Operators of instrument cabinets offshore and in process plants need to keep frost and condensation off their instruments. They need a flat electric convection heater that screws to the cabinet's inside wall, is wired to the mains and then looks after itself. Flammable gas may be present (zone 1), the air is salty, and something may be left lying against the heater. Fitters will pick it up by whatever gives a grip. The supply cable arrives from below; the installer provides a 10 A breaker and a 30 mA residual current device.

It is a middle-priced product: safety and life come first, but cost counts. The maker builds electrical heating equipment, with sheet-metal, machining, welding and wiring shops, and has suppliers for castings, mouldings, rubber, finishing and certified components.

A data cable (8-pole round plug to 25-pole D-sub) is packed loose with each heater for the instruments. It is not part of the heater.

| Need | Target or limit |
|---|---|
| Volume | 1,000 a year |
| Wall area, without the supply cable | 950 x 350 mm at most |
| Depth from the wall | 100 mm at most |
| Mass | 7 kg at most |
| Wall points, all M6 | Four on 592 x 240 mm; two more 242 mm apart, 202 mm to the right; same centre line |
| Heat at 230 V, air at 0 °C | 250 W at least |
| Switching, by cabinet air | On before 3 °C, off by 20 °C |
| Any surface, air at 40 °C, 253 V, covered | 200 °C at most (class T3) |
| Live connections | IP66 |
| Supply cable | 10 to 14 mm; pull of 20 N per mm of diameter (IEC 60079-0) |
| Push on the cover over the supply terminals | 200 N |
| Earth path from any metal part | 0.1 ohm at most |

# The design

### What the gas and the wall ask for

Three cases govern. The heater must stay under 200 °C with a coat thrown over it, at 253 V and with its control stuck on. No spark may reach the gas. And someone will lift the whole thing by one end. The supply cable's worst pull is 14 x 20 = 280 N.

### A heat source that cannot overheat

A fixed-resistance element of 300 W keeps giving 300 W when covered, so it needs a limiter that senses its hottest spot, wherever that is. I choose a self-regulating cable instead: two bus wires in a conductive polymer whose resistance rises with heat. The grade gives 120 W/m at 10 °C and nothing at 190 °C, so no cut-out is needed if the covered test at 253 V bears it out. In air at 0 °C I expect it to settle near 110 °C, where it gives 120 x (190 - 110)/180 = 53 W/m; 5.5 m then give 292 W. Switched on at 5 °C it takes 5.5 x 123 = 680 W, or 3 A, after a short inrush that I put at about 7 A.

### Where the wiring goes

The terminals need a sealed box, which stands 83 mm deep over its lid screws. On the front of a 25 mm case, 4.5 mm off the wall, that makes 112.5 mm: too deep. Below the case, 280 + 118 = 398 mm is too high. Beside it, the heater is 837 mm long and 87.5 mm deep, and the box is out of the rising warm air. The two extra wall points lie there too.

### Laying 5.5 m of flat cable

The cable is 12 x 5.5 mm and bends only across its thin side, so it stands on edge. A meander at 20 mm pitch would need hairpins of 10 mm radius; the cable wants 25 mm. A spiral of four turns stays at about 27 mm or more. Ten folded carriers hold it, six across the runs and four in the corners. Each seat is 6.3 mm wide, and the cable passes over a 2.5 mm sill under a hook, so it cannot lift straight out. It runs 3.5 mm off the back sheet and 7.5 mm off the front, where rivet tails need the room.

### An open case in salt air

The case is 316 stainless, 1 mm thick. Painted steel would have hundreds of punched edges to rust from. The back panel is a tray with 246 vents of 18 mm, which open 35% of its 640 x 280 mm heated field. A fingertip fits through such a vent, but no finger gets behind the panel. The hot cable lies only 7.5 mm behind the front sheet and 4 mm behind the long walls, so these have slots of 8 x 42 mm: 196 in the front cover, which open as much as the back's vents, and 11 in each long wall. Round 8 mm vents would open as much only with five times as many as the back has. The front cover also has four 16 mm holes over the wall screws. A silicone plug shuts each; the fitter takes it out to drive the screw and presses it back. Four dimples hold the back 4.5 mm off the wall, so air passes behind.

At 1,000 a year a press tool for each panel would not pay. A turret punch makes all the vents with one round tool and one slot tool, in about 460 strokes a heater, and a press brake folds the sheets. Smaller sheet parts are cut by laser.

A plain strip covers the splice. There the cable's bus wires and braid are crimped to a three-core silicone lead inside a potted silicone boot of 19 mm diameter. That boot, 4 mm of air and two sheets make the 25 mm depth. A clip holds the boot, and a riveted saddle grips the lead, to keep a pull off the crimps.

### The plate between case and box

Lifted by the box, about 3.4 kg of case hangs 0.36 m out: 12 N·m. The box is only 118 mm high, so I count on no more than that of the plate's 280 mm. Sheet of 1.5 mm would then see about 270 MPa and could bend for good; 2 mm sheet sees 12,000 / (118 x 2²/6) = about 150 MPa. Running the 1 mm back panel on under the box would give about 260 MPa even over all 280 mm, over the yield of annealed 316. So the end plate is a separate 2 mm piece. Its 4.5 mm feet are too low to fold square on a brake, so they slant at 20°. That makes each about 7.5 mm long, enough to reach across half of a 12 mm die.

### Keeping the box tight

The box is a folded 2 mm body, two welded ends and a 5 mm rim. Two M5 studs pressed into the end plate and two solid rivets hold it, with bonded seals inside. The rail's studs are welded on and need no holes.

The lid screws go into the rim outside the box walls. Four 4 mm spacers stop the lid, so the 6 mm sponge gasket is squeezed by a third however hard the screws are turned. A 200 N push in the lid's middle, taken as a beam over 106 mm, gives 5,300 N·mm / 53 mm³ = 100 MPa, without counting the folded skirts.

### Entries and earth

One rubber seal for 10 to 14 mm cable would face a gap of 2.25 mm all round a thin cable, and could creep out. So the 14 mm seal carries an insert with a 12 mm bore and two steel reducing rings. The installer takes them out for cables over 12 mm. Gland bodies are turned from brass hexagon bar.

Each entry clamps on the steel ring of a bonded seal, with a serrated washer inside, so the load and the earth path run through metal. A 6 mm² lead joins the box's earth stud to the case's.

### A switch that may spark

A thermostat in the box's air would put an arc where gas might seep in; a flameproof box would need heavy walls and machined joints. I use a sealed snap-action bimetal switch, on at 5 °C and off at 15 °C, in an aluminium housing under 31 mm of epoxy. It hangs below the box, in the coolest air. Its 10 A rating and the breaker's cover the 7 A that I expect; the inrush is to be measured.

### What is bought

Heating cable, switch, terminals, rail, bonded seals, crimps, clip, hole plugs and fasteners are bought. Cable and terminals bring their certificates with them; the potted switch and our own box, glands and splice must be certified with the heater for zone 1. The loose data cable is made up from bought plugs and screened cable.

### Building it in an order that tools can reach

1. Weld the clip stud and rivet the carriers to the back panel. Lay the cable; fit its end seal, plug, crimps and boot. Clip the boot and rivet the saddle over the lead.
2. Rivet on the strip with its earth stud, grommet and rating plate, then the end plate, then the front cover, and press the plugs into its four screw holes.
3. Weld the box. On the bench, fit the thermostat and both glands while a socket reaches every lock nut.
4. Fasten the box: dome nuts first, then the solid rivets, upset from behind.
5. Pass the lead in and tighten its gland. Fit rail and terminals, wire, test, and close the lid.

### Check against the brief

| Target | Verdict |
|---|---|
| Wall area | Met: 837 x about 310 mm of 950 x 350; the case is 280 high and the earth lead bows above it |
| Depth | Met: 87.5 mm of 100 |
| Mass | Met: about 6.2 kg of 7 |
| Wall points | Met: 592 x 240 mm, and 242 mm apart 202 mm to the right, with 7 mm holes; the right-hand pair needs 2.5 mm spacer washers behind the plate, which aren't in the model yet |
| Heat | 292 W estimated; to be tested |
| Switching | 5 and 15 °C nominal; the switch's scatter is to be tested |
| Surface | To be tested; the cable gives no heat at 190 °C, and about 175 °C is expected when covered |
| IP66 | To be tested on the box, and on the potted splice and cable end, which lie in the open case |
| Cable range and pull | 10 to 14 mm met by the two bores; 280 N to be tested |
| Push on the lid | To be tested; about 100 MPa as a beam, more under a small contact |
| Earth path | To be tested |
| Salt air | Open: the bare aluminium housing corrodes against stainless steel and must be coated or made of brass; folded 316 can crack in salt above about 60 °C, so the case's heat must be measured before the steel is settled |
| Life, cost | Not shown: the cable's loss of heat with age and the price are to be worked out |

Weak spots, of which I accept only the second:

- The 150 MPa in the end plate is an average for a steady lift. A lift test must settle it, with a jerk and the front up, when the case hangs on the box's four fastenings alone; the stress round those must be worked out first. The earth lead and the cold lead offer a grip too, and must be pulled in that test.
- The solid rivets end only 0.9 mm off the wall.
- A fingertip still bulges into an 8 mm slot, a push could bend the 4 mm bars between the slots toward the cable, and slots may pass less air than round vents of the same total area. Heat, a finger's reach and a push must be tested with them.
- The riveted heating part cannot be serviced. Terminals, thermostat and gland seals can be changed. The buyer must say whether that will do.

I won't release the heater until the first and the third have been tested, the fourth answered and the table's open lines closed.

design.py (build123d, millimetres) builds the pieces and their assembly, and ends with product, the parts list, where each made piece names the folder of its shop programs. Its other words: bodies: what moves as one, the first standing still; joins: how the copies of a body hold; after: joints that move first; cables: drawn only; order: each copy with the way it comes from, and how far; stands: false if it is held, hung or bolted down; mounted: what a wall, door or bench holds; along: threaded on before the wire is fixed; beside: lies by the product; in_place: wound, tied or threaded where it sits; yearly: how many are made in a year; spec: the ratings, loads, sizes and flows of such a product; tools: tool points with their payload; harnesses: wires and cables with their ends, holds and runs, cut to length; fills: oil, gas, sand, potting or vacuum in a vessel, not drawn. Part 1 of 2:

FILE: design.py
"""Flat enclosure heater for hazardous areas, 230 V 300 W, with junction box and thermostat.

x runs along the case, y from the wall into the room, and the case's pieces have z = 0 at half height.
"""
from math import cos, radians, sin, tan

from build123d import *


VOLTS, WATTS = 230, 300
AMPS, START_AMPS = round(WATTS / VOLTS, 1), 3  # settled, and switched on at 5 C after some seconds of inrush

# Case; every bend has an inside radius of one thickness
T = 1
HEIGHT, DEPTH, CASE_L = 280, 25, 698
HALF = HEIGHT / 2
FIELD_L, SEAM_X, SEAM_GAP = 640, 633, 0.4
TRAY_FROM, TRAY_TO, TRAY_D = T + 0.4, CASE_L - 2 * T, DEPTH - T
STAND_OFF, FIX_HOLE, PLUG_HOLE = 4.5, 7, 16  # for M6 wall screws, and for their socket through the front cover
DIMPLE_TOP, EDGE_X, DIMPLE_Z = 14, 24, 120
DIMPLES = [(x, z) for x in (EDGE_X, FIELD_L - EDGE_X) for z in (-DIMPLE_Z, DIMPLE_Z)]
LIP, LUG, LUG_END = 6, 10, 10  # the lugs clear the hole plugs
FLANGE_H, FLANGE_Z, FLANGE_RELIEF, RELIEF_X = 16, HALF - 8 * T, 6 * T, 3.5 * T  # the cover's end wall is riveted to this flange
PARTITION_D, PARTITION_Z = 8, 127
NOTCH_Z, NOTCH_D = (-110, -70), 3
FOOT_W, FOOT_Z = 14, HALF - 3 * T

# Vents
VENT_D, PITCH, VENT_Z, VENT_ROWS, END_ROWS = 18, 30, 123.5, 8, 6  # in the back panel, where no finger gets
STEP = PITCH // 2
FIELDS = [(50, 200), (250, 310), (360, 420), (470, 590)]
BANDS = [(left[1] + right[0]) / 2 for left, right in zip(FIELDS, FIELDS[1:])]

# Slots in the front cover and the long walls, too narrow for a finger
SLOT_L, SLOT_W, SLOT_PITCH, SLOT_CLEAR = 42, 8, 55, 32
SLOT_X = [BANDS[0] + (k + 0.5) * SLOT_PITCH for k in range(-4, 7)]
SLOT_Z = range(6, 127, 12)

# Blind rivets, ISO 15983, 3.2 mm
RIVET_D, RIVET_HOLE, RIVET_HEAD, RIVET_TAIL = 3.2, 3.3, 6.4, 4.4
LIP_RIVET_Z, SEAM_RIVET = HALF - 5, 10
COVER_RIVETS = [(x, z) for x in (BANDS[1], SEAM_X - SEAM_RIVET) for z in (-LIP_RIVET_Z, LIP_RIVET_Z)]
STRIP_RIVETS = [(SEAM_X + SEAM_RIVET, z) for z in (-LIP_RIVET_Z, LIP_RIVET_Z)]
LUGS = [(BANDS[1] - LUG_END, BANDS[1] + LUG_END), (SEAM_X - SEAM_RIVET - LUG_END, SEAM_X + SEAM_RIVET + LUG_END)]
END_RIVETS, END_HOLE = [(9, -100), (9, 100)], 3.6  # (y, z); the cover's holes take up the scatter of the bends
LAP_X = 689
LAP_RIVETS = [(LAP_X, z) for z in (-110, -40, 0, 40, 110)]

# Heating cable and its carriers; the cable limits its own temperature
CABLE_W, CABLE_T, CABLE_Y = 12, 5.5, 10.5  # it lies clear of the cover's rivets while they are set
CARRIER_RIVETS, CORNER_SEATS, CROSS_SEATS = (0, 60), (10, 30, 50, 70), (10, 30, 50, 84)
CARRIER_FROM, CARRIER_END, CARRIER_H, CARRIER_FOOT, CARRIER_WEB = -7, 6, 21, 5.5, 6
SLOT_PLAY, HOOK, SILL = 0.8, 7.5, 2.5  # the cable drops in freely beside its seat, and goes over a sill under a hook
CROSS_Z, CORNER_X, CORNER_Z = 48, 94, 50
SPLICE_X, SPLICE_Z, TAIL_X, TAIL_Z, CROSSING_Z, CABLE_R = 648, -35, 567, 6, -94, 32
BOOT_D, BOOT_WALL, BOOT_GRIP, BOOT_ROOM, BOOT_NOSE, SEALANT_L = 19, 2, 20, 40, 14, 4
BOOT_TIGHT = 1  # plug, boot and end seal are stretched on
CRIMP_D, CRIMP_FROM, CRIMP_L, CRIMP_R, STRAND_D = 4.4, 2, 20, 2.6, 1.6  # on the two bus wires and the braid
CLIP_W, CLIP_T, CLIP_REACH, CLIP_Z = 12, 0.5, 17, SPLICE_Z - BOOT_GRIP / 2  # a P-clip squeezes boot and plug on the cable

# Cold lead, saddle, case earth and rating plate
LEAD_D, LEAD_Z, WALL_HOLE_Y, GROMMET_HOLE = 9, 104, (DEPTH + T) / 2, 12
SADDLE_X, SADDLE_Z, SADDLE_PITCH, SADDLE_L, SADDLE_W = 668, 102, 18, 28, 10
SADDLE_R = LEAD_D / 2 - 0.5  # squeezes the lead
EARTH_Z, M4, M5, M6, M5_HOLE, M6_HOLE, SLOT_HOLE = 128, 4, 5, 6, 5.5, 6.4, 5.3
TAG_X, TAG_Z, TAG_W, TAG_H, TAG_PITCH = 666, -77, 40, 96, 86
TAG_RIVETS = [(TAG_X, TAG_Z + s * TAG_PITCH / 2) for s in (-1, 1)]

# End plate
PLATE_FROM, PLATE_TO = 675, 837
PLATE_T = 2  # it carries the case when the heater is lifted by its box
PLATE_FOOT_ANGLE = 20  # feet as low as the dimples lie across the brake's die only on a slant
PLATE_HOLES = [(818, z) for z in (-121, 121)]  # for M6 wall screws, each with a spacer washer behind the plate

# Junction box, about the middle of its floor
BOX_X, BOX_Z, BOX_W, BOX_H, BOX_D, BOX_T = 759, -8, 94, 118, 68, 2
BOX_RIVETS, BOX_STUDS = [(25, 20), (-15, -20)], [(-29, 31), (33, -43)]
RIM_W, RIM_H, RIM_T, RIM_R = 119, 137, 5, 4
MOUTH_W, MOUTH_H = BOX_W - 4 * BOX_T, BOX_H - 4 * BOX_T
GASKET_W, GASKET_H, GASKET_R, GASKET_T = 104, 128, 16, 6  # it runs inside the screws
GASKET_GAP, SPACER_D = 4, 8  # spacers stop the squeeze at a third
LID_W, LID_H, LID_D, LID_T, LID_GAP = 124, 142, 12, 1.5, 0.2
LID_Y = BOX_D + RIM_T + GASKET_GAP + LID_T
LID_CORNER = 2 * LID_T + LID_GAP  # the corners are lapped and TIG welded; the bead that fills this relief is left out
LID_SCREWS = [(x, z) for x in (-53, 53) for z in (-62, 62)]
LID_SCREW_L, LID_WAIST = 12, 7.5  # each waisted screw leaves the rim before its thread meets the tapped lid, which keeps it
ENTRY_X, ENTRY_Y, ENTRY_PLAY = 24, 26, 0.3
BOX_EARTH_Y, BOX_EARTH_Z = 20, 38
NUT_T, BONDED_T, LUG_T, CONICAL_T, TOOTHED_T = 5.2, 1, 1, 1.5, 1  # what is stacked on the studs

# Entries: threads to EN 60423, each about its shoulder, pointing out of the box
M20, M25, FINE, ENTRY_L, RELIEF_W, RELIEF_D, EASE = 20, 25, 1.5, 11, 2.5, 1.1, 1
ENTRY_SEAL_T, LOCK_NUT_T = 1.5, 4  # a bonded seal's steel ring takes the lock nut's load and earths the entry
GLAND_AF, GLAND_WAIST, GLAND_WAIST_D, GLAND_HEX_TO = 35, (8, 26), 33, 41
GLAND_L, GLAND_BORE, CAP_THREAD, CAP_RELIEF = 60, 14.5, 32, 32.5
SEAL_D, SEAL_BORE, SEAL_FROM, SQUEEZE = 25, 14, 47, 1.5  # for cables of 12 to 14 mm
INSERT_BORE, INSERT_D, REDUCER_BORE, REDUCER_T = 12, SEAL_BORE + 0.4, 12.5, 0.5  # insert and reducing rings stay in for 10 to 12 mm
SKID_T, SUPPLY_SKID_T, SKID_PLAY = 1, 5, 0.3
CAP_D, CAP_FROM, CAP_L, CAP_FLOOR, CAP_CHAMFER = 40, 44, 24, 5, 3
FLUTES, FLUTE_D, FLUTE_DEEP, FLUTE_L = 20, 3, 0.8, 17
SEAL_TO = CAP_FROM + CAP_L - CAP_FLOOR - SUPPLY_SKID_T
SEAL_L = SEAL_TO - SEAL_FROM - 2 * REDUCER_T + SQUEEZE
SMALL_AF, SMALL_L, SCREW_AF, SCREW_HEAD = 25, 16, 22, 5
SCREW_THREAD, SCREW_L, SCREW_NOSE, SMALL_BORE, SMALL_SEAL_Z = 16, 11, 2, 10, (1, 7)
SMALL_SEAL_D = SCREW_THREAD - FINE
STAT_AF, STAT_HEX, STAT_D, STAT_L = 35, 7, 34.5, 44
STAT_BORE, STAT_FLOOR, SWITCH_D, SWITCH_L, SWITCH_LEADS, WIRE_D = 14, 3, 13.5, 20, 5, 3
POTTING_L = ENTRY_L + STAT_L - STAT_FLOOR - SWITCH_L - EASE

# Terminals on a rail TH 35 x 7.5, EN 60715
RAIL_W, RAIL_BACK, RAIL_H, RAIL_PITCH, RAIL_SLOT = 35, 27, 7.5, 25, 15
RAIL_L, RAIL_STUDS = 3 * RAIL_PITCH, (-RAIL_PITCH, RAIL_PITCH)
TERMINAL_W, TERMINAL_L, TERMINAL_H, CLAMP_Y, FIRST_TERMINAL = 6, 42, 34, 15, 0  # in front of the supply gland


def vents():
    """Vent centres of the back panel: four fields along each long edge, and a triangle at each end."""
    spots = []
    for row in range(VENT_ROWS):
        first, last = FIELDS[0][0] + row * STEP, FIELDS[-1][1] - row * STEP
        for left, right in FIELDS:
            for x in range(left + row % 2 * STEP, right + 1, PITCH):
                if first <= x <= last:
                    spots += [(x, VENT_Z - row * STEP), (x, row * STEP - VENT_Z)]
    for row in range(END_ROWS):
        reach = (END_ROWS - row) * STEP
        for z in range(-reach, reach + 1, PITCH):
            spots += [(EDGE_X + row * STEP, z), (FIELD_L - EDGE_X - row * STEP, z)]
    return spots


def slot_places():
    """Slot centres of the front cover, in columns between the cross carriers and clear of the corner carriers."""
    spots = [(x, z) for x in SLOT_X for z in SLOT_Z if abs(min(x, FIELD_L - x) + z - CORNER_X - CORNER_Z) > SLOT_CLEAR]
    return [(x, s * z) for x, z in spots for s in (-1, 1)]


def flat(x, y, z, angle=0):
    """A place on a plane parallel to the wall, with its z axis toward the room."""
    return Pos(x, y, z) * Rot(0, -angle, 0) * Rot(-90, 0, 0)


def carrier_places(seats=None):
    """Place and seats of the ten carriers in the order that the cable passes them; or the places of one kind."""
    right = FIELD_L - CORNER_X
    spots = [(right, -CORNER_Z, -45), *[(x, -CROSS_Z, -90) for x in reversed(BANDS)], (CORNER_X, -CORNER_Z, -135),
             (CORNER_X, CORNER_Z, 135), *[(x, CROSS_Z, 90) for x in BANDS], (right, CORNER_Z, 45)]
    carriers = [(flat(x, T, z, angle), CROSS_SEATS if x in BANDS else CORNER_SEATS) for x, z, angle in spots]
    return [place for place, kind in carriers if kind == seats] if seats else carriers


def carrier_rivets():
    spots = [(place * Pos(along, 0)).position for place, _ in carrier_places() for along in CARRIER_RIVETS]
    return [(spot.X, spot.Z) for spot in spots]


def saddle_rivets():
    return [(SADDLE_X, SADDLE_Z + s * SADDLE_PITCH / 2) for s in (-1, 1)]


def on_box(spots):
    return [(BOX_X + x, BOX_Z + z) for x, z in spots]


def folded(plane, points, t):
    """The section of a folded sheet, from the corners of its middle line."""
    with BuildSketch(plane) as section:
        with BuildLine():
            FilletPolyline(*points, radius=1.5 * t)
        trace(line_width=t)
    return section.sketch


def rounds(plane, spots, d):
    """A pattern of round holes."""
    with BuildSketch(plane) as pattern:
        with Locations(*spots):
            Circle(d / 2)
    return pattern.sketch


def slots(plane, spots):
    """A pattern of slots along the case."""
    with BuildSketch(plane) as pattern:
        with Locations(*spots):
            SlotOverall(SLOT_L, SLOT_W)
    return pattern.sketch


def turned(profile, af=None):
    """A profile of (diameter, z) revolved; with af, it is turned from hexagon bar."""
    with BuildPart() as piece:
        with BuildSketch(Plane.XZ):
            with BuildLine():
                Polyline(*[(d / 2, z) for d, z in profile], close=True)
            make_face()
        revolve(axis=Axis.Z)
        if af:
            with BuildSketch():
                RegularPolygon(af / 2, 6, major_radius=False)
            extrude(amount=100, both=True, mode=Mode.INTERSECT)
    return piece.part


def ring(bore, d, length):
    with BuildPart() as piece:
        with BuildSketch():
            Circle(d / 2)
            Circle(bore / 2, mode=Mode.SUBTRACT)
        extrude(amount=length)
    return piece.part


def hexagon(af, start, end):
    """Profile over the corners of a hexagon, chamfered at both ends."""
    corners, land = 1.2 * af, af - 0.5
    rise = (corners - land) / 4
    return [(land, start), (corners, start + rise), (corners, end - rise), (land, end)]


def thread(d, tip, shoulder):
    """Profile of an outside thread, from its chamfered tip to the relief at its shoulder."""
    relief = shoulder + (RELIEF_W if tip > shoulder else -RELIEF_W)
    lead = tip + (-EASE if tip > shoulder else EASE)
    return [(d - 2 * EASE, tip), (d, lead), (d, relief), (d - 2 * RELIEF_D, relief), (d - 2 * RELIEF_D, shoulder)]


def entry(d):
    """Profile of an entry's thread, which runs out on a full shank that centres the seal."""
    return [*thread(d, -ENTRY_L, 0)[:2], (d, 0)]


def mouth(d, z, inward):
    """Profile of a bore's mouth, eased for the cable, from the bore to the end face."""
    return [(d, z + inward * EASE), (d + 2 * EASE, z)]


def make_back_panel():
    z, y = HALF - T / 2, TRAY_D - T / 2
    section = [(y, LUG - HALF), (y, -z), (T / 2, -z), (T / 2, z), (y, z), (y, HALF - LUG)]
    lip_ends = [TRAY_FROM, *[x for lug in LUGS for x in lug], TRAY_TO]
    with BuildPart() as panel:
        extrude(folded(Plane.YZ.offset(TRAY_FROM), section, T), amount=TRAY_TO - TRAY_FROM, dir=(1, 0, 0))
        for start, end in zip(lip_ends[::2], lip_ends[1::2]):  # the lips are narrow between the rivet lugs
            with Locations(((start + end) / 2, y, 0)):
                Box(end - start, T, HEIGHT - 2 * LIP, mode=Mode.SUBTRACT)
        Box(2 * RELIEF_X, 2 * T, 2 * (FLANGE_Z + FLANGE_RELIEF), mode=Mode.SUBTRACT)  # reliefs beside the end flange
        flange = [(1.5 * T, FLANGE_H), (1.5 * T, T / 2), (EDGE_X / 2, T / 2)]
        extrude(folded(Plane.XY, flange, T), amount=FLANGE_Z, both=True)
        extrude(rounds(Plane.YZ, END_RIVETS, RIVET_HOLE), amount=2 * T, mode=Mode.SUBTRACT)
        for face, mode in ((0, Mode.ADD), (T, Mode.SUBTRACT)):
            with Locations(*[Pos(x, face, z) * Rot(90, 0, 0) for x, z in DIMPLES]):
                Cone(DIMPLE_TOP / 2 + STAND_OFF, DIMPLE_TOP / 2, STAND_OFF, align=(Align.CENTER, Align.CENTER, Align.MIN), mode=mode)
        inside = Plane.XZ.offset(-T)
        extrude(rounds(inside, DIMPLES, FIX_HOLE), amount=T + STAND_OFF, mode=Mode.SUBTRACT)
        extrude(rounds(inside, vents(), VENT_D), amount=T, mode=Mode.SUBTRACT)
        extrude(rounds(inside, carrier_rivets() + saddle_rivets() + LAP_RIVETS, RIVET_HOLE), amount=T, mode=Mode.SUBTRACT)
        extrude(rounds(Plane.XZ.offset(-TRAY_D), COVER_RIVETS + STRIP_RIVETS, RIVET_HOLE), amount=T, mode=Mode.SUBTRACT)
        extrude(slots(Plane.XY, [(x, TRAY_D / 2) for x in SLOT_X]), amount=HALF, both=True, mode=Mode.SUBTRACT)
    return panel.part


def make_front_cover():
    end, y = SEAM_X - SEAM_GAP / 2, DEPTH - T / 2
    section = [(T / 2, 0), (T / 2, y), (end - T / 2, y), (end - T / 2, DEPTH - PARTITION_D)]
    with BuildPart() as cover:
        extrude(folded(Plane.XY, section, T), amount=HALF, both=True)
        with BuildSketch(Plane.XZ):  # the partition clears the lugs, and is notched for the heating cable
            with Locations((end, sum(NOTCH_Z) / 2)):
                Rectangle(2 * NOTCH_D, NOTCH_Z[1] - NOTCH_Z[0])
            with Locations(*[(end, s * HALF) for s in (-1, 1)]):
                Rectangle(4 * T, 2 * (HALF - PARTITION_Z))
        extrude(amount=-DEPTH, mode=Mode.SUBTRACT)
        extrude(rounds(Plane.YZ, END_RIVETS, END_HOLE), amount=T, mode=Mode.SUBTRACT)
        front = Plane.XZ.offset(-DEPTH)
        extrude(rounds(front, DIMPLES, PLUG_HOLE), amount=T, mode=Mode.SUBTRACT)
        extrude(rounds(front, COVER_RIVETS, RIVET_HOLE), amount=T, mode=Mode.SUBTRACT)
        extrude(slots(front, slot_places()), amount=T, mode=Mode.SUBTRACT)
    return cover.part


def make_splice_cover():
    x, y = CASE_L - T / 2, DEPTH - T / 2
    section = [(SEAM_X + SEAM_GAP / 2, y), (x, y), (x, 1.5 * T), (CASE_L - FOOT_W, 1.5 * T)]
    with BuildPart() as cover:
        extrude(folded(Plane.XY, section, T), amount=HALF, both=True)
        with Locations(*[(CASE_L, T, s * HALF) for s in (-1, 1)]):  # the foot fits between the long walls
            Box(2 * FOOT_W, 4 * T, 2 * (HALF - FOOT_Z), mode=Mode.SUBTRACT)
        extrude(rounds(Plane.XZ.offset(-DEPTH), STRIP_RIVETS + TAG_RIVETS, RIVET_HOLE), amount=T, mode=Mode.SUBTRACT)
        extrude(rounds(Plane.XZ.offset(-2 * T), LAP_RIVETS, RIVET_HOLE), amount=T, mode=Mode.SUBTRACT)
        wall = Plane.YZ.offset(CASE_L - T)
        extrude(rounds(wall, [(WALL_HOLE_Y, LEAD_Z)], GROMMET_HOLE), amount=T, mode=Mode.SUBTRACT)
        extrude(rounds(wall, [(WALL_HOLE_Y, EARTH_Z)], M6_HOLE), amount=T, mode=Mode.SUBTRACT)
    return cover.part


def plate_section():
    """Corners of the end plate's middle line; the tips of both feet meet the wall."""
    slant, half = radians(PLATE_FOOT_ANGLE), PLATE_T / 2
    left, right, y = PLATE_FROM + half * sin(slant), PLATE_TO - half * sin(slant), half * cos(slant) - STAND_OFF
    run = (-half - y) / tan(slant)
    return [(left, y), (left + run, -half), (right - run, -half), (right, y)]


def make_end_plate():
    with BuildPart() as plate:
        extrude(folded(Plane.XY, plate_section(), PLATE_T), amount=HALF, both=True)
        for spots, d in ((LAP_RIVETS + on_box(BOX_RIVETS), RIVET_HOLE), (PLATE_HOLES, FIX_HOLE), (on_box(BOX_STUDS), M5)):
            extrude(rounds(Plane.XZ, spots, d), amount=PLATE_T, mode=Mode.SUBTRACT)
    return plate.part


def carrier_web(seats):
    """The carrier seen from the side. Each seat is closed all round but for its way in, which clears the tray's lips and lugs."""
    r, half = (CABLE_T + SLOT_PLAY) / 2, (CABLE_W + SLOT_PLAY) / 2
    floor, sill, roof = CABLE_Y - T - half, CABLE_Y - T - half + SILL, CABLE_Y - T + half + SILL
    with BuildSketch() as web:
        with Locations((CARRIER_FROM, 0)):
            Rectangle(seats[-1] + CARRIER_END - CARRIER_FROM, CARRIER_H, align=Align.MIN)
        with Locations(*[(x, 0) for x in seats]):
            Polygon((-HOOK - r, CARRIER_H), (-HOOK - r, sill), (-r, sill), (-r, floor), (r, floor), (r, roof), (r - HOOK, roof),
                    (r - HOOK, CARRIER_H), align=None, mode=Mode.SUBTRACT)
        fillet(web.vertices().filter_by_position(Axis.Y, T, CARRIER_H), T)
    return web.sketch


def carrier(seats):
    section = [(-CARRIER_FOOT, T / 2), (CARRIER_WEB, T / 2), (CARRIER_WEB, CARRIER_H)]
    with BuildPart() as angle:
        extrude(folded(Plane.YZ, section, T), amount=HALF, both=True)
        extrude(Plane.XZ * carrier_web(seats), amount=CARRIER_H, both=True, mode=Mode.INTERSECT)
        extrude(rounds(Plane.XY, [(x, 0) for x in CARRIER_RIVETS], RIVET_HOLE), amount=T, mode=Mode.SUBTRACT)
    return angle.part


def make_cable_carrier():
    return carrier(CROSS_SEATS)


def make_corner_carrier():
    return carrier(CORNER_SEATS)


def cable_route():
    """Points and headings of the heating cable, from the splice through the middle of the notch to its far end."""
    down = Vector(0, 0, -1)
    route = [(Vector(SPLICE_X, CABLE_Y, SPLICE_Z), down), (Vector(SPLICE_X, CABLE_Y, CROSSING_Z + CABLE_R), down),
             (Vector(SPLICE_X - CABLE_R, CABLE_Y, CROSSING_Z), Vector(-1, 0, 0))]
    for turn in reversed(range(len(CROSS_SEATS))):
        for place, seats in carrier_places():
            seat = Plane(place * Pos(seats[turn], CARRIER_WEB, CABLE_Y - T))
            route.append((seat.origin, seat.y_dir))
    return route + [(Vector(TAIL_X, CABLE_Y, TAIL_Z + BOOT_GRIP), down), (Vector(TAIL_X, CABLE_Y, TAIL_Z), down)]


def crimp_spots():
    """The braid's tail, then the two bus wires."""
    return [(place.position.X, place.position.Y) for place in PolarLocations(CRIMP_R, 3).local_locations]


def make_heating_cable():
    route = cable_route()
    with BuildPart() as cable:
        with BuildLine():
            for (a, leave), (b, arrive) in zip(route, route[1:]):
                span = (b - a).length
                handle = min(0.37 * span, 21 + span / 8)
                if (b - a).cross(leave).length < 0.01:
                    Line(a, b)
                else:
                    Bezier(a, a + leave * handle, b - arrive * handle, b)
        with BuildSketch(Plane(route[0][0])):
            SlotOverall(CABLE_W, CABLE_T, rotation=90)
        sweep()
        extrude(rounds(Plane(route[0][0]), crimp_spots(), STRAND_D), amount=CRIMP_FROM + CRIMP_L)  # with the cores that meet them in the crimps
    return cable.part


def make_end_seal():
    """The cable stops short of its floor, in sealant."""
    with BuildPart() as seal:
        with BuildSketch(Plane.XY.offset(-SEALANT_L - BOOT_WALL)):
            SlotOverall(CABLE_W + 2 * BOOT_WALL, CABLE_T + 2 * BOOT_WALL, rotation=90)
        extrude(amount=BOOT_GRIP + SEALANT_L)
        fillet(seal.edges().group_by(Axis.Z)[0], BOOT_WALL)
        with BuildSketch(Plane.XY.offset(-SEALANT_L)):
            SlotOverall(CABLE_W - BOOT_TIGHT, CABLE_T - BOOT_TIGHT, rotation=90)
        extrude(amount=BOOT_GRIP + SEALANT_L, mode=Mode.SUBTRACT)
    return seal.part


def make_splice_plug():
    with BuildPart() as plug:
        with BuildSketch():
            Circle((BOOT_D - 2 * BOOT_WALL + BOOT_TIGHT / 2) / 2)
            SlotOverall(CABLE_W - BOOT_TIGHT, CABLE_T - BOOT_TIGHT, rotation=90, mode=Mode.SUBTRACT)
        extrude(amount=BOOT_GRIP)
    return plug.part


def make_splice_boot():
    """It waits on the cold lead, and slides mouth first over the crimps and the plug."""
    room, neck, top = BOOT_D - 2 * BOOT_WALL, LEAD_D - BOOT_TIGHT / 2, BOOT_ROOM + BOOT_NOSE
    return turned([(room, -BOOT_GRIP), (BOOT_D, -BOOT_GRIP), (BOOT_D, BOOT_ROOM), (neck + 2 * BOOT_WALL, top), (neck, top),
                   (neck, BOOT_ROOM + 2 * BOOT_WALL), (room, BOOT_ROOM)])


def make_lead_saddle():
    leg = SADDLE_R + T / 2
    with BuildPart() as saddle:
        for s in (-1, 1):
            foot = [(s * SADDLE_L / 2, T / 2), (s * leg, T / 2), (s * leg, SADDLE_R)]
            extrude(folded(Plane.XZ, foot, T), amount=SADDLE_W / 2, both=True)
        with BuildSketch(Plane.XZ):
            with Locations((0, SADDLE_R)):
                Circle(SADDLE_R + T)
                Circle(SADDLE_R, mode=Mode.SUBTRACT)
            split(bisect_by=Plane.ZX.offset(SADDLE_R))
        extrude(amount=SADDLE_W / 2, both=True)
        extrude(rounds(Plane.XY, [(s * SADDLE_PITCH / 2, 0) for s in (-1, 1)], RIVET_HOLE), amount=T, mode=Mode.SUBTRACT)
    return saddle.part


def make_rating_plate():
    with BuildPart() as plate:
        with BuildSketch():
            RectangleRounded(TAG_W, TAG_H, T)
            with GridLocations(0, TAG_PITCH, 1, 2):
                Circle(RIVET_HOLE / 2, mode=Mode.SUBTRACT)
        extrude(amount=T)
    return plate.part


def make_box_body():
    x = (BOX_W - BOX_T) / 2
    with BuildPart() as body:
        extrude(folded(Plane.XY, [(-x, BOX_D), (-x, BOX_T / 2), (x, BOX_T / 2), (x, BOX_D)], BOX_T), amount=BOX_H / 2, both=True)
        for spots, d in ((BOX_RIVETS, RIVET_HOLE), (BOX_STUDS, M5_HOLE)):
            extrude(rounds(Plane.XZ, spots, d), amount=-BOX_T, mode=Mode.SUBTRACT)
        extrude(rounds(Plane.YZ, [(BOX_EARTH_Y, BOX_EARTH_Z)], M6_HOLE), amount=BOX_W, mode=Mode.SUBTRACT)
    return body.part


def box_end(entries):
    with BuildPart() as end:
        with BuildSketch() as outline:
            with Locations((0, BOX_T)):
                Rectangle(BOX_W - 2 * BOX_T, BOX_D - BOX_T, align=(Align.CENTER, Align.MIN))
            fillet(outline.vertices().group_by(Axis.Y)[0], BOX_T)
            for x, d in entries:
                with Locations((x, ENTRY_Y)):
                    Circle((d + ENTRY_PLAY) / 2, mode=Mode.SUBTRACT)
        extrude(amount=BOX_T)
    return end.part


def make_box_top():
    return box_end([(-ENTRY_X, M20)])


def make_box_bottom():
    return box_end([(-ENTRY_X, M20), (ENTRY_X, M25)])


def make_box_rim():
    with BuildPart() as rim:
        with BuildSketch():
            RectangleRounded(RIM_W, RIM_H, RIM_R)
            RectangleRounded(MOUTH_W, MOUTH_H, RIM_R, mode=Mode.SUBTRACT)
            with Locations(*LID_SCREWS):
                Circle(M5 / 2, mode=Mode.SUBTRACT)
        extrude(amount=RIM_T)
    return rim.part


def make_lid_gasket():
    with BuildPart() as gasket:
        with BuildSketch():
            RectangleRounded(GASKET_W, GASKET_H, GASKET_R)
            RectangleRounded(MOUTH_W, MOUTH_H, RIM_R, mode=Mode.SUBTRACT)
        extrude(amount=GASKET_T)
    return gasket.part


def make_lid():
    x, y, z = (LID_W - LID_T) / 2, (LID_H - LID_T) / 2, -LID_T / 2
    with BuildPart() as lid:
        extrude(folded(Plane.XZ, [(-x, -LID_D), (-x, z), (x, z), (x, -LID_D)], LID_T), amount=LID_H / 2 - LID_CORNER, both=True)
        extrude(folded(Plane.YZ, [(-y, -LID_D), (-y, z), (y, z), (y, -LID_D)], LID_T), amount=LID_W / 2 - LID_CORNER, both=True)
        with Locations((0, 0, -(LID_D + LID_CORNER) / 2)):  # the skirts run on into the corners
            with GridLocations(2 * x, 0, 2, 1):
                Box(LID_T, LID_H, LID_D - LID_CORNER)
            with GridLocations(0, 2 * y, 1, 2):
                Box(LID_W - 2 * (LID_T + LID_GAP), LID_T, LID_D - LID_CORNER)
        extrude(rounds(Plane.XY, LID_SCREWS, M5), amount=-LID_T, mode=Mode.SUBTRACT)
    return lid.part


def make_supply_gland():
    outside = [*entry(M25), *hexagon(GLAND_AF, 0, GLAND_WAIST[0]), *[(GLAND_WAIST_D, z) for z in GLAND_WAIST],
               *hexagon(GLAND_AF, GLAND_WAIST[1], GLAND_HEX_TO), *reversed(thread(CAP_THREAD, GLAND_L, GLAND_HEX_TO))]
    inside = [(SEAL_D, GLAND_L), (SEAL_D, SEAL_FROM), (GLAND_BORE, SEAL_FROM), *mouth(GLAND_BORE, -ENTRY_L, 1)]
    return turned(outside + inside, GLAND_AF)


def make_gland_cap():
    floor = CAP_L - CAP_FLOOR
    with BuildPart() as cap:
        add(turned([(CAP_THREAD, 0), (CAP_D - 2 * EASE, 0), (CAP_D, EASE), (CAP_D, CAP_L - CAP_CHAMFER),
                    (CAP_D - 2 * CAP_CHAMFER, CAP_L), (GLAND_BORE, CAP_L), (GLAND_BORE, floor),
                    (CAP_RELIEF, floor), (CAP_RELIEF, floor - RELIEF_W), (CAP_THREAD, floor - RELIEF_W)]))
        with BuildSketch():
            with PolarLocations((CAP_D + FLUTE_D) / 2 - FLUTE_DEEP, FLUTES):
                Circle(FLUTE_D / 2)
        extrude(amount=FLUTE_L, mode=Mode.SUBTRACT)
    return cap.part


def make_supply_seal():
    return ring(SEAL_BORE, SEAL_D, SEAL_L)


def make_seal_insert():
    return ring(INSERT_BORE, INSERT_D, SEAL_L)


def make_reducing_ring():
    return ring(REDUCER_BORE, SEAL_D - SKID_PLAY, REDUCER_T)


def make_supply_skid_ring():
    return ring(GLAND_BORE, SEAL_D - SKID_PLAY, SUPPLY_SKID_T)


def make_lead_gland():
    seat, step = SMALL_SEAL_Z
    return turned([*entry(M20), *hexagon(SMALL_AF, 0, SMALL_L), *reversed(mouth(SCREW_THREAD, SMALL_L, -1)),
                   (SCREW_THREAD, step), (SMALL_SEAL_D, step), (SMALL_SEAL_D, seat), (SMALL_BORE, seat), *mouth(SMALL_BORE, -ENTRY_L, 1)], SMALL_AF)


def make_pressure_screw():
    """A plain nose keeps its thread short of the tap's run-out."""
    return turned([(SCREW_THREAD - 2 * EASE, -SCREW_L), *thread(SCREW_THREAD, SCREW_NOSE - SCREW_L, 0), *hexagon(SCREW_AF, 0, SCREW_HEAD),
                   *reversed(mouth(SMALL_BORE, SCREW_HEAD, -1)), (SMALL_BORE, -SCREW_L)], SCREW_AF)


def make_lead_seal():
    return ring(LEAD_D, SMALL_SEAL_D, SMALL_SEAL_Z[1] - SMALL_SEAL_Z[0] + SQUEEZE / 2)


def make_lead_skid_ring():
    return ring(SMALL_BORE, SMALL_SEAL_D - SKID_PLAY, SKID_T)


def make_thermostat_housing():
    floor = STAT_L - STAT_FLOOR
    return turned([*entry(M20), *hexagon(STAT_AF, 0, STAT_HEX), (STAT_D, STAT_L - EASE), (STAT_D - 2 * EASE, STAT_L),
                   (0, STAT_L), (0, floor), (STAT_BORE, floor), (STAT_BORE, -ENTRY_L)], STAT_AF)


def switch_leads():
    return rounds(Plane.XY, [(s * SWITCH_LEADS / 2, 0) for s in (-1, 1)], WIRE_D)


def make_potting():
    with BuildPart() as potting:
        with BuildSketch():
            Circle(STAT_BORE / 2)
            add(switch_leads(), mode=Mode.SUBTRACT)
        extrude(amount=POTTING_L)
    return potting.part


# Bought parts

def make_thermostat_switch():
    with BuildPart() as switch:
        extrude(rounds(Plane.XY, [(0, 0)], SWITCH_D), amount=-SWITCH_L)
        extrude(switch_leads(), amount=POTTING_L + EASE)
    return switch.part


def make_rivet(grip, tail=3):
    """A blind rivet as set, with its head on z = 0."""
    with BuildPart() as rivet:
        with BuildSketch(Plane.XZ):
            with BuildLine():
                Polyline((RIVET_HEAD / 2, 0), (RIVET_D / 2, 0), (RIVET_D / 2, -grip), (RIVET_TAIL / 2, -grip),
                         (RIVET_TAIL / 2, -grip - 1), (RIVET_D / 2, -grip - tail), (0, -grip - tail), (0, 1))
                TangentArc((0, 1), (RIVET_HEAD / 2, 0), tangent=(1, 0))
            make_face()
        revolve(axis=Axis.Z)
        with Locations((0, 0, 1)):
            Hole(0.9, 2)
    return rivet.part


def make_solid_rivet(grip, head=1.4, edge=1.2):
    """As set, with its head on z = 0; the upset end is low enough to clear the wall."""
    upset, end = 1.5 * RIVET_D, -grip - RIVET_D / 2
    with BuildPart() as rivet:
        add(turned([(0, end), (upset, end), (upset, -grip), (RIVET_D, -grip), (RIVET_D, 0), (RIVET_HEAD, 0), (RIVET_HEAD, head), (0, head)]))
        rims = rivet.edges().filter_by(GeomType.CIRCLE).sort_by(Axis.Z)
        fillet([rims[0], rims[-1]], edge)
    return rivet.part


def make_lid_screw(waist=3.5, af=8, head=3.5):
    with BuildPart() as screw:
        add(turned([(0, -LID_SCREW_L), (M5, -LID_SCREW_L), (M5, -LID_WAIST), (waist, -LID_WAIST), (waist, 0), *hexagon(af, 0, head), (0, head)], af))
        with Locations(*[Pos(0, 0, head) * Rot(0, 0, angle) for angle in (0, 90)]):
            Box(M5, 1, head, mode=Mode.SUBTRACT)
    return screw.part


def make_nut(d, af, height):
    return turned([(d, 0), *hexagon(af, 0, height), (d, height)], af)


def make_rod(d, start, end):
    return turned([(0, start), (d, start), (d, end), (0, end)])


def make_dome_nut(af=8, flats=5, flange=11.8, dome=7.5, height=10, depth=7.5):
    with BuildPart() as nut:
        add(turned([(0, 0), *hexagon(af, 0, flats), (0, flats)], af))
        extrude(rounds(Plane.XY, [(0, 0)], flange), amount=1)
        extrude(rounds(Plane.XY, [(0, 0)], dome), amount=height)
        fillet(nut.edges().group_by(Axis.Z)[-1], dome / 2 - 0.5)
        extrude(rounds(Plane.XY, [(0, 0)], M5), amount=depth, mode=Mode.SUBTRACT)
    return nut.part


def make_weld_stud(length, flange=5):
    return turned([(0, 0), (flange, 0), (flange, 0.8), (M4, 0.8), (M4, length), (0, length)])


def make_case_earth_stud(length=16, af=10, head=4):
    return turned([(0, -length), (M6, -length), (M6, 0), *hexagon(af, 0, head), (0, head)], af)


def make_box_earth_stud(inside=18, outside=15, af=10):
    """Its collar is one with it and is welded to the wall, so that it neither turns nor leaks."""
    return turned([(0, -inside), (M6, -inside), (M6, 0), *hexagon(af, 0, NUT_T), (M6, NUT_T), (M6, outside), (0, outside)], af)


def bonded_seal(bore, ring_bore, d, t=BONDED_T, proud=0.15):
    """Its steel ring, and the rubber lip inside it."""
    return ring(ring_bore, d, t), Pos(0, 0, -proud) * ring(bore, ring_bore, t + 2 * proud)


def make_boot_clip():
    """A P-clip about the boot's axis, drawn shut, with both leaves on the back panel."""
    r = CABLE_Y - T
    with BuildPart() as clip:
        with BuildSketch():
            Circle(r)
            with Locations((0, -r)):
                Rectangle(CLIP_REACH + CLIP_W / 2, 2 * CLIP_T, align=Align.MIN)
            Circle(r - CLIP_T, mode=Mode.SUBTRACT)
        extrude(amount=CLIP_W / 2, both=True)
        extrude(rounds(Plane.XZ, [(CLIP_REACH, 0)], SLOT_HOLE), amount=r, mode=Mode.SUBTRACT)
    return clip.part


def make_grommet():
    flange, lip = GROMMET_HOLE + 4, 1.5
    return turned([(LEAD_D + 0.6, -lip), (flange, -lip), (flange, 0), (GROMMET_HOLE, 0), (GROMMET_HOLE, T), (flange, T),
                   (flange, T + lip), (LEAD_D + 0.6, T + lip)])


def make_hole_plug(flange=20, lip=18, t=1.5):
    """It shuts a wall screw's hole in the front cover, with its flange on z = 0."""
    return turned([(0, -T - t), (PLUG_HOLE, -T - t), (lip, -T), (PLUG_HOLE, -T), (PLUG_HOLE, 0), (flange, 0), (flange, t), (0, t)])


def make_transit_plug():
    return turned([(0, -20), (INSERT_BORE, -20), (INSERT_BORE, 0), (24, 0), (22, 1.5), (12, 3), (0, 3)])


def make_rail():
    back, lips = (RAIL_BACK - T) / 2, RAIL_H - T / 2
    section = [(-RAIL_W / 2, lips), (-back, lips), (-back, T / 2), (back, T / 2), (back, lips), (RAIL_W / 2, lips)]
    with BuildPart() as rail:
        extrude(folded(Plane.YZ, section, T), amount=RAIL_L / 2, both=True)
        with BuildSketch():
            with GridLocations(RAIL_PITCH, 0, 3, 1):
                SlotOverall(RAIL_SLOT, SLOT_HOLE)
        extrude(amount=T, mode=Mode.SUBTRACT)
    return rail.part


def make_end_stop(height=20):
    """A block on a DIN foot, with z = 0 on the rail's lips."""
    with BuildPart() as block:
        with BuildSketch(Plane.YZ) as side:
            with Locations((0, -3)):
                Rectangle(TERMINAL_L, height + 3, align=(Align.CENTER, Align.MIN))
            chamfer(side.vertices().group_by(Axis.Y)[-1], 8)
            Rectangle(RAIL_W + 0.2, T + 0.1, align=(Align.CENTER, Align.MAX), mode=Mode.SUBTRACT)
            Rectangle(RAIL_W - 3, 3, align=(Align.CENTER, Align.MAX), mode=Mode.SUBTRACT)
        extrude(amount=TERMINAL_W / 2, both=True)
    return block.part


def make_terminal():
    with BuildPart() as terminal:
        add(make_end_stop(TERMINAL_H))
        with Locations((0, -8, TERMINAL_H), (0, 8, TERMINAL_H)):  # clamping screws
            Hole(2, 8)
        with Locations(*[Pos(0, s * TERMINAL_L / 2, CLAMP_Y) * Rot(-90 * s, 0, 0) for s in (-1, 1)]):  # wire entries
            Hole(2.4, 4)
    return terminal.part


def make_round_plug():
    with BuildPart() as plug:
        add(turned([(0, 2), (17, 2), (17, 0), (20, 0), (20, 12), (26, 12), (27, 13), (27, 27), (24, 28), (24, 52), (19, 58),
                    (19, 68), (14, 68), (13, 76), (0, 76)]))
        with Locations((0, 0, 20)), PolarLocations(13.8, 24):  # grip of the coupling ring
            Cylinder(0.8, 12, mode=Mode.SUBTRACT)
        with Locations((0, 0, 63)):  # cable clamp and its screws
            Box(28, 9, 7)
            with GridLocations(23, 0, 2, 1):
                Cylinder(2.2, 13, rotation=(90, 0, 0))
        with Locations((0, 0, 2)), PolarLocations(5, 8):
            Hole(0.8, 4)
    return plug.part


def make_d_sub_plug():
    with BuildPart() as plug:
        with BuildSketch() as hood:
            Rectangle(38, 55, align=(Align.MIN, Align.CENTER))
            chamfer(hood.vertices().group_by(Axis.X)[-1], 10, 16)
        extrude(amount=8, both=True)
        with BuildSketch():  # seam between the hood's halves
            add(hood.sketch)
            offset(hood.sketch, -0.5, mode=Mode.SUBTRACT)
        extrude(amount=0.25, both=True, mode=Mode.SUBTRACT)
        with Locations((3, 0, 8)), GridLocations(0, 7, 1, 7):  # grip ribs
            Box(6, 2, 2, mode=Mode.SUBTRACT)
        with Locations((16, 0, 8)), GridLocations(0, 48, 1, 2):  # latch windows
            Box(10, 2.5, 6, mode=Mode.SUBTRACT)
        with Locations((27, 0, 8)):
            Hole(3, 3)
        with BuildSketch(Plane.YZ) as shell:
            Trapezoid(39, 8, 80)
            fillet(shell.vertices(), 2)
        extrude(amount=-6)
        extrude(rounds(Plane.YZ, [(-23.5, 0), (23.5, 0)], 5), amount=48)  # thumb screws
    return plug.part


# Places

CASE = Pos(0, 0, HALF)
BOX = CASE * Pos(BOX_X, 0, BOX_Z)
DOWN = Rot(180, 0, 0)
OUTWARD = Rot(0, 90, 0)
SPLICE = CASE * Pos(SPLICE_X, CABLE_Y, SPLICE_Z)
CLIP_STUD = CASE * flat(SPLICE_X + CLIP_REACH, T, CLIP_Z)
LEAD_ENTRY = BOX * Pos(-ENTRY_X, ENTRY_Y, BOX_H / 2 + ENTRY_SEAL_T)
SUPPLY_ENTRY, STAT_ENTRY = [BOX * Pos(x, ENTRY_Y, -BOX_H / 2 - ENTRY_SEAL_T) * DOWN for x in (ENTRY_X, -ENTRY_X)]
SWITCH = STAT_ENTRY * Pos(0, 0, STAT_L - STAT_FLOOR - SWITCH_L) * DOWN
ENTRY_SEAL = Pos(0, 0, -ENTRY_SEAL_T)
LOCK_WASHER = ENTRY_SEAL * Pos(0, 0, -BOX_T - TOOTHED_T)
LOCK_NUT = LOCK_WASHER * Pos(0, 0, -LOCK_NUT_T)
SUPPLY_SEAL = SUPPLY_ENTRY * Pos(0, 0, SEAL_FROM + REDUCER_T - SQUEEZE / 2)
TERMINALS = [BOX * flat(FIRST_TERMINAL + k * TERMINAL_W, BOX_T + RAIL_H, 0) for k in range(-1, 6)]  # an end stop at each end
CASE_EARTH = CASE * Pos(CASE_L, WALL_HOLE_Y, EARTH_Z) * OUTWARD
BOX_EARTH = BOX * Pos(BOX_W / 2, BOX_EARTH_Y, BOX_EARTH_Z) * OUTWARD
EARTH_POSTS = [CASE_EARTH, BOX_EARTH, BOX_EARTH * Pos(0, 0, -BOX_T) * DOWN]
ROUND_PLUG = Pos(748, -38, 10.5) * Rot(0, 0, 13) * Rot(0, 78, 0)
D_SUB_PLUG = Pos(629, -96, 14.8) * Rot(0, 0, -15) * Rot(15, 0, 0)


def from_back(spots, y=0):
    return [CASE * flat(x, y, z) * DOWN for x, z in spots]


def from_front(spots, y):
    return [CASE * flat(x, y, z) for x, z in spots]

if __name__ == "__main__":
    cross_carrier, corner_carrier, terminal, end_stop = make_cable_carrier(), make_corner_carrier(), make_terminal(), make_end_stop()
    rivet, lap_rivet, sealed_rivet = make_rivet(2 * T), make_rivet(2 * T + PLATE_T), make_solid_rivet(BONDED_T + BOX_T + PLATE_T)
    nut, rail_nut, rail_washer = make_nut(M6, 10, NUT_T), make_nut(M4, 7, 3.2), ring(4.3, 8, TOOTHED_T)
    (ring_m3, lip_m3), (ring_m5, lip_m5) = bonded_seal(3.6, 4.9, 7.5), bonded_seal(5.7, 7.4, 10)
    (ring_m20, lip_m20), (ring_m25, lip_m25) = bonded_seal(20.7, 22.5, 28, ENTRY_SEAL_T), bonded_seal(25.7, 27.5, 34, ENTRY_SEAL_T)
    dome_nut, lock_nut, lock_washer = make_dome_nut(), make_nut(M20, 24, LOCK_NUT_T), ring(M20 + ENTRY_PLAY, 30, TOOTHED_T)
    box_stud, rail_stud, conical_washer = make_rod(M5, 0, 10), make_weld_stud(6), ring(M6_HOLE, 14, CONICAL_T)
    lid_screw, lid_washer, spacer = make_lid_screw(), ring(5.3, 10, 1), ring(5.3, SPACER_D, GASKET_GAP)
    crimp, reducing_ring, hole_plug = ring(STRAND_D, CRIMP_D, CRIMP_L), make_reducing_ring(), make_hole_plug()
    rail_spots = on_box([(x, 0) for x in RAIL_STUDS])
    assembly = Compound(children=[
        CASE * make_back_panel(),  # Back panel-1
        CASE * make_front_cover(),  # Front cover-1
        CASE * make_splice_cover(),  # Splice cover-1
        CASE * make_end_plate(),  # End plate-1
        *[CASE * place * cross_carrier for place in carrier_places(CROSS_SEATS)],  # Cable carrier
        *[CASE * place * corner_carrier for place in carrier_places(CORNER_SEATS)],  # Corner carrier
        CASE * make_heating_cable(),  # Heating cable-1
        CASE * Pos(TAIL_X, CABLE_Y, TAIL_Z) * make_end_seal(),  # End seal-1
        SPLICE * DOWN * make_splice_plug(),  # Splice plug-1
        *[SPLICE * Pos(x, y, CRIMP_FROM) * crimp for x, y in crimp_spots()],  # Crimp
        SPLICE * make_splice_boot(),  # Splice boot-1
        CASE * Pos(SPLICE_X, CABLE_Y, CLIP_Z) * make_boot_clip(),  # Boot clip-1
        CLIP_STUD * make_weld_stud(8),  # Clip stud-1
        CLIP_STUD * Pos(0, 0, 2 * CLIP_T) * rail_washer,  # Clip washer-1
        CLIP_STUD * Pos(0, 0, 2 * CLIP_T + TOOTHED_T) * rail_nut,  # Clip nut-1
        CASE * flat(SADDLE_X, T, SADDLE_Z, 90) * make_lead_saddle(),  # Lead saddle-1
        CASE * Pos(CASE_L - T, WALL_HOLE_Y, LEAD_Z) * OUTWARD * make_grommet(),  # Grommet-1
        *[place * hole_plug for place in from_front(DIMPLES, DEPTH)],  # Hole plug
        CASE * flat(TAG_X, DEPTH, TAG_Z) * make_rating_plate(),  # Rating plate-1
        *[place * rivet for place in from_back(carrier_rivets() + saddle_rivets())],  # Rivet
        *[place * rivet for place in from_front(COVER_RIVETS + STRIP_RIVETS, DEPTH) + from_front(TAG_RIVETS, DEPTH + T)],  # Rivet
        *[CASE * Pos(0, y, z) * OUTWARD * DOWN * rivet for y, z in END_RIVETS],  # Rivet
        *[place * lap_rivet for place in from_back(LAP_RIVETS, -PLATE_T)],  # Lap rivet
        *[place * sealed_rivet for place in from_front(on_box(BOX_RIVETS), BOX_T + BONDED_T)],  # Sealed rivet
        *[place * ring_m3 for place in from_front(on_box(BOX_RIVETS), BOX_T)],  # Bonded seal M3
        *[place * lip_m3 for place in from_front(on_box(BOX_RIVETS), BOX_T)],  # Seal lip M3
        BOX * make_box_body(),  # Box body-1
        BOX * Pos(0, 0, BOX_H / 2 - BOX_T) * make_box_top(),  # Box top-1
        BOX * Pos(0, 0, -BOX_H / 2) * make_box_bottom(),  # Box bottom-1
        BOX * flat(0, BOX_D, 0) * make_box_rim(),  # Box rim-1
        BOX * flat(0, LID_Y - LID_T - GASKET_T, 0) * make_lid_gasket(),  # Lid gasket-1
        *[place * spacer for place in from_front(on_box(LID_SCREWS), BOX_D + RIM_T)],  # Gasket stop
        BOX * flat(0, LID_Y, 0) * make_lid(),  # Lid-1
        *[place * lid_washer for place in from_front(on_box(LID_SCREWS), LID_Y)],  # Lid washer
        *[place * lid_screw for place in from_front(on_box(LID_SCREWS), LID_Y + 1)],  # Lid screw
        *[place * box_stud for place in from_front(on_box(BOX_STUDS), -PLATE_T)],  # Box stud
        *[place * ring_m5 for place in from_front(on_box(BOX_STUDS), BOX_T)],  # Bonded seal M5
        *[place * lip_m5 for place in from_front(on_box(BOX_STUDS), BOX_T)],  # Seal lip M5
        *[place * dome_nut for place in from_front(on_box(BOX_STUDS), BOX_T + BONDED_T)],  # Box nut
        SUPPLY_ENTRY * make_supply_gland(),  # Supply gland-1
        SUPPLY_SEAL * make_supply_seal(),  # Supply seal-1
        SUPPLY_SEAL * make_seal_insert(),  # Seal insert-1
        *[SUPPLY_ENTRY * Pos(0, 0, z) * reducing_ring for z in (SEAL_FROM, SEAL_TO - REDUCER_T)],  # Reducing ring
        SUPPLY_ENTRY * Pos(0, 0, SEAL_TO) * make_supply_skid_ring(),  # Supply skid ring-1
        SUPPLY_ENTRY * Pos(0, 0, CAP_FROM) * make_gland_cap(),  # Gland cap-1
        SUPPLY_ENTRY * Pos(0, 0, CAP_FROM + CAP_L) * make_transit_plug(),  # Transit plug-1
        SUPPLY_ENTRY * ENTRY_SEAL * ring_m25,  # Bonded seal M25-1
        SUPPLY_ENTRY * ENTRY_SEAL * lip_m25,  # Seal lip M25-1
        SUPPLY_ENTRY * LOCK_WASHER * ring(M25 + ENTRY_PLAY, 36, TOOTHED_T),  # Lock washer M25-1
        SUPPLY_ENTRY * LOCK_NUT * make_nut(M25, 30, LOCK_NUT_T),  # Lock nut M25-1
        LEAD_ENTRY * make_lead_gland(),  # Lead gland-1
        LEAD_ENTRY * Pos(0, 0, SMALL_SEAL_Z[0] - SQUEEZE / 4) * make_lead_seal(),  # Lead seal-1
        LEAD_ENTRY * Pos(0, 0, SMALL_SEAL_Z[1]) * make_lead_skid_ring(),  # Lead skid ring-1
        LEAD_ENTRY * Pos(0, 0, SMALL_SEAL_Z[1] + SKID_T + SCREW_L) * make_pressure_screw(),  # Pressure screw-1
        STAT_ENTRY * make_thermostat_housing(),  # Thermostat housing-1
        SWITCH * make_thermostat_switch(),  # Thermostat switch-1
        SWITCH * make_potting(),  # Potting-1
        *[place * ENTRY_SEAL * ring_m20 for place in (LEAD_ENTRY, STAT_ENTRY)],  # Bonded seal M20
        *[place * ENTRY_SEAL * lip_m20 for place in (LEAD_ENTRY, STAT_ENTRY)],  # Seal lip M20
        *[place * LOCK_WASHER * lock_washer for place in (LEAD_ENTRY, STAT_ENTRY)],  # Lock washer M20
        *[place * LOCK_NUT * lock_nut for place in (LEAD_ENTRY, STAT_ENTRY)],  # Lock nut M20
        BOX * flat(0, BOX_T, 0) * make_rail(),  # DIN rail-1
        *[place * rail_stud for place in from_front(rail_spots, BOX_T)],  # Rail stud
        *[place * rail_washer for place in from_front(rail_spots, BOX_T + T)],  # Rail washer
        *[place * rail_nut for place in from_front(rail_spots, BOX_T + T + TOOTHED_T)],  # Rail nut
        *[place * terminal for place in TERMINALS[1:4]],  # Terminal
        *[place * terminal for place in TERMINALS[4:6]],  # Earth terminal
        *[place * end_stop for place in (TERMINALS[0], TERMINALS[-1])],  # End stop
        CASE_EARTH * Pos(0, 0, -T) * DOWN * make_case_earth_stud(),  # Case earth stud-1
        EARTH_POSTS[1] * make_box_earth_stud(),  # Box earth stud-1
        *[post * nut for post in EARTH_POSTS[::2]],  # Earth nut
        *[post * Pos(0, 0, NUT_T + LUG_T) * conical_washer for post in EARTH_POSTS],  # Earth washer
        *[post * Pos(0, 0, NUT_T + LUG_T + CONICAL_T) * nut for post in EARTH_POSTS],  # Earth nut
        ROUND_PLUG * make_round_plug(),  # Round plug-1
        D_SUB_PLUG * make_d_sub_plug(),  # D-sub plug-1
    ])


def made(name, material="stainless steel 316", finish="stainless steel", **more):
    return {name: {"folder": name.lower().replace(" ", "_"), "material": material, "finish": finish, **more}}


def bought(name, what, material="stainless steel 316", finish="stainless steel", **more):
    return {name: {"bought": what, "material": material, "finish": finish, **more}}


def bought_seal(size, what):
    return {**bought(f"Bonded seal {size}", what), **bought(f"Seal lip {size}", what, "rubber FKM", "black rubber")}


def screwed(male, d, start, end, pitch=FINE):
    return {"male": male, "d": d, "pitch": pitch, "from": [0, 0, start], "to": [0, 0, end]}


def copies(name, first, last):
    return [f"{name}-{k}" for k in range(first, last + 1)]


def put(names, way, travel=40, **more):
    return {"put": [names] if isinstance(names, str) else names, "from": way, "travel": travel, **more}


def seal(size, k):
    return [f"Bonded seal {size}-{k}", f"Seal lip {size}-{k}"]


def at(place, x=0, y=0, z=0):
    return [round(v, 2) for v in (place * Pos(x, y, z)).position]


def way(place, x=0, y=0, z=1):
    return [round(b - a, 2) for a, b in zip(at(place), at(place, x, y, z))]


def clamp(k, side):
    """The upper (1) or lower (-1) clamp of the rail's block k."""
    return {"on": BLOCKS[k], "by": "ferrule", "at": at(TERMINALS[k], 0, -side * TERMINAL_L / 2, CLAMP_Y), "out": [0, 0, side]}


def lug(k, stud, out):
    return {"on": stud, "by": "ring M6", "at": at(EARTH_POSTS[k], z=NUT_T), "out": out, "row": way(EARTH_POSTS[k])}


def switch_lead(side):
    return {"on": "Thermostat switch-1", "by": "lead", "at": at(SWITCH, side * SWITCH_LEADS / 2, 0, POTTING_L + EASE), "out": ABOVE}


def wire(name, net, size, a, b, run, amps=START_AMPS):
    return {"name": name, "after": "End stop-2", "ends": {"a": a, "b": b}, "runs": [["a", *run, "b"]], "wires": [[net, "a.1", "b.1", size, amps]]}


FRONT, BACK, ABOVE, BELOW, RIGHT, LEFT = [0, 1, 0], [0, -1, 0], [0, 0, 1], [0, 0, -1], [1, 0, 0], [-1, 0, 0]
BRASS, PLATED, SILICONE = ("brass C360", "brass"), ("brass C360", "nickel"), ("silicone", "black rubber")
BLOCKS = ["End stop-1", *copies("Terminal", 1, 3), *copies("Earth terminal", 1, 2), "End stop-2"]  # link, line, neutral, earth
POST_WAYS = [[[18, 0, 0], [0, 0, 30]], [[30, 0, 0]], [[-18, 0, 0], [0, 50, 0]]]
DATA_COIL = [
    [869, 0, 50], [915, 25, 120], [906, 40, 179], [862, 47, 216], [780, 47, 232], [695, 47, 205], [665, 47, 125], [700, 52, 42], [790, 57, 10],
    [873, 58, 25], [928, 58, 90], [918, 58, 152], [870, 58, 198], [780, 58, 218], [702, 58, 198], [674, 58, 125], [708, 63, 48], [790, 68, 20],
    [865, 68, 42], [900, 56, 109], [866, 52, 178], [785, 52, 214], [708, 47, 204], [681, 47, 130], [718, 54, 58], [790, 55, 30],
    [862, 34, 14], [872, -15, 18], [827, -52, 20], [773, -82, 18], [707, -104, 18]]

product = {
    "name": "Ex enclosure panel heater",
    "yearly": 1000,
    "pieces": {
        **made("Back panel"), **made("Front cover"), **made("Splice cover"), **made("End plate"),
        **made("Cable carrier"), **made("Corner carrier"), **made("Lead saddle"), **made("Rating plate"),
        **made("Box body"), **made("Box top"), **made("Box bottom"), **made("Box rim"), **made("Lid"),
        **made("Lid gasket", "foam", "black rubber"),  # self-adhesive closed-cell silicone sponge
        **made("End seal", *SILICONE), **made("Splice plug", *SILICONE), **made("Splice boot", *SILICONE),
        **made("Supply seal", *SILICONE), **made("Seal insert", *SILICONE), **made("Lead seal", *SILICONE),
        **made("Supply skid ring"), **made("Reducing ring"), **made("Lead skid ring"),
        **made("Supply gland", *BRASS, threads=[screwed(True, M25, -ENTRY_L, -RELIEF_W), screwed(True, CAP_THREAD, GLAND_HEX_TO + RELIEF_W, GLAND_L)]),
        **made("Gland cap", *BRASS, threads=[screwed(False, CAP_THREAD, 0, GLAND_L - CAP_FROM)]),
        **made("Lead gland", *BRASS, threads=[screwed(True, M20, -ENTRY_L, -RELIEF_W), screwed(False, SCREW_THREAD, SMALL_SEAL_Z[1], SMALL_L)]),
        **made("Pressure screw", *BRASS, threads=[screwed(True, SCREW_THREAD, SCREW_NOSE - SCREW_L, -RELIEF_W)]),
        **made("Thermostat housing", "aluminium 6061-T6", "aluminium", threads=[screwed(True, M20, -ENTRY_L, -RELIEF_W)]),
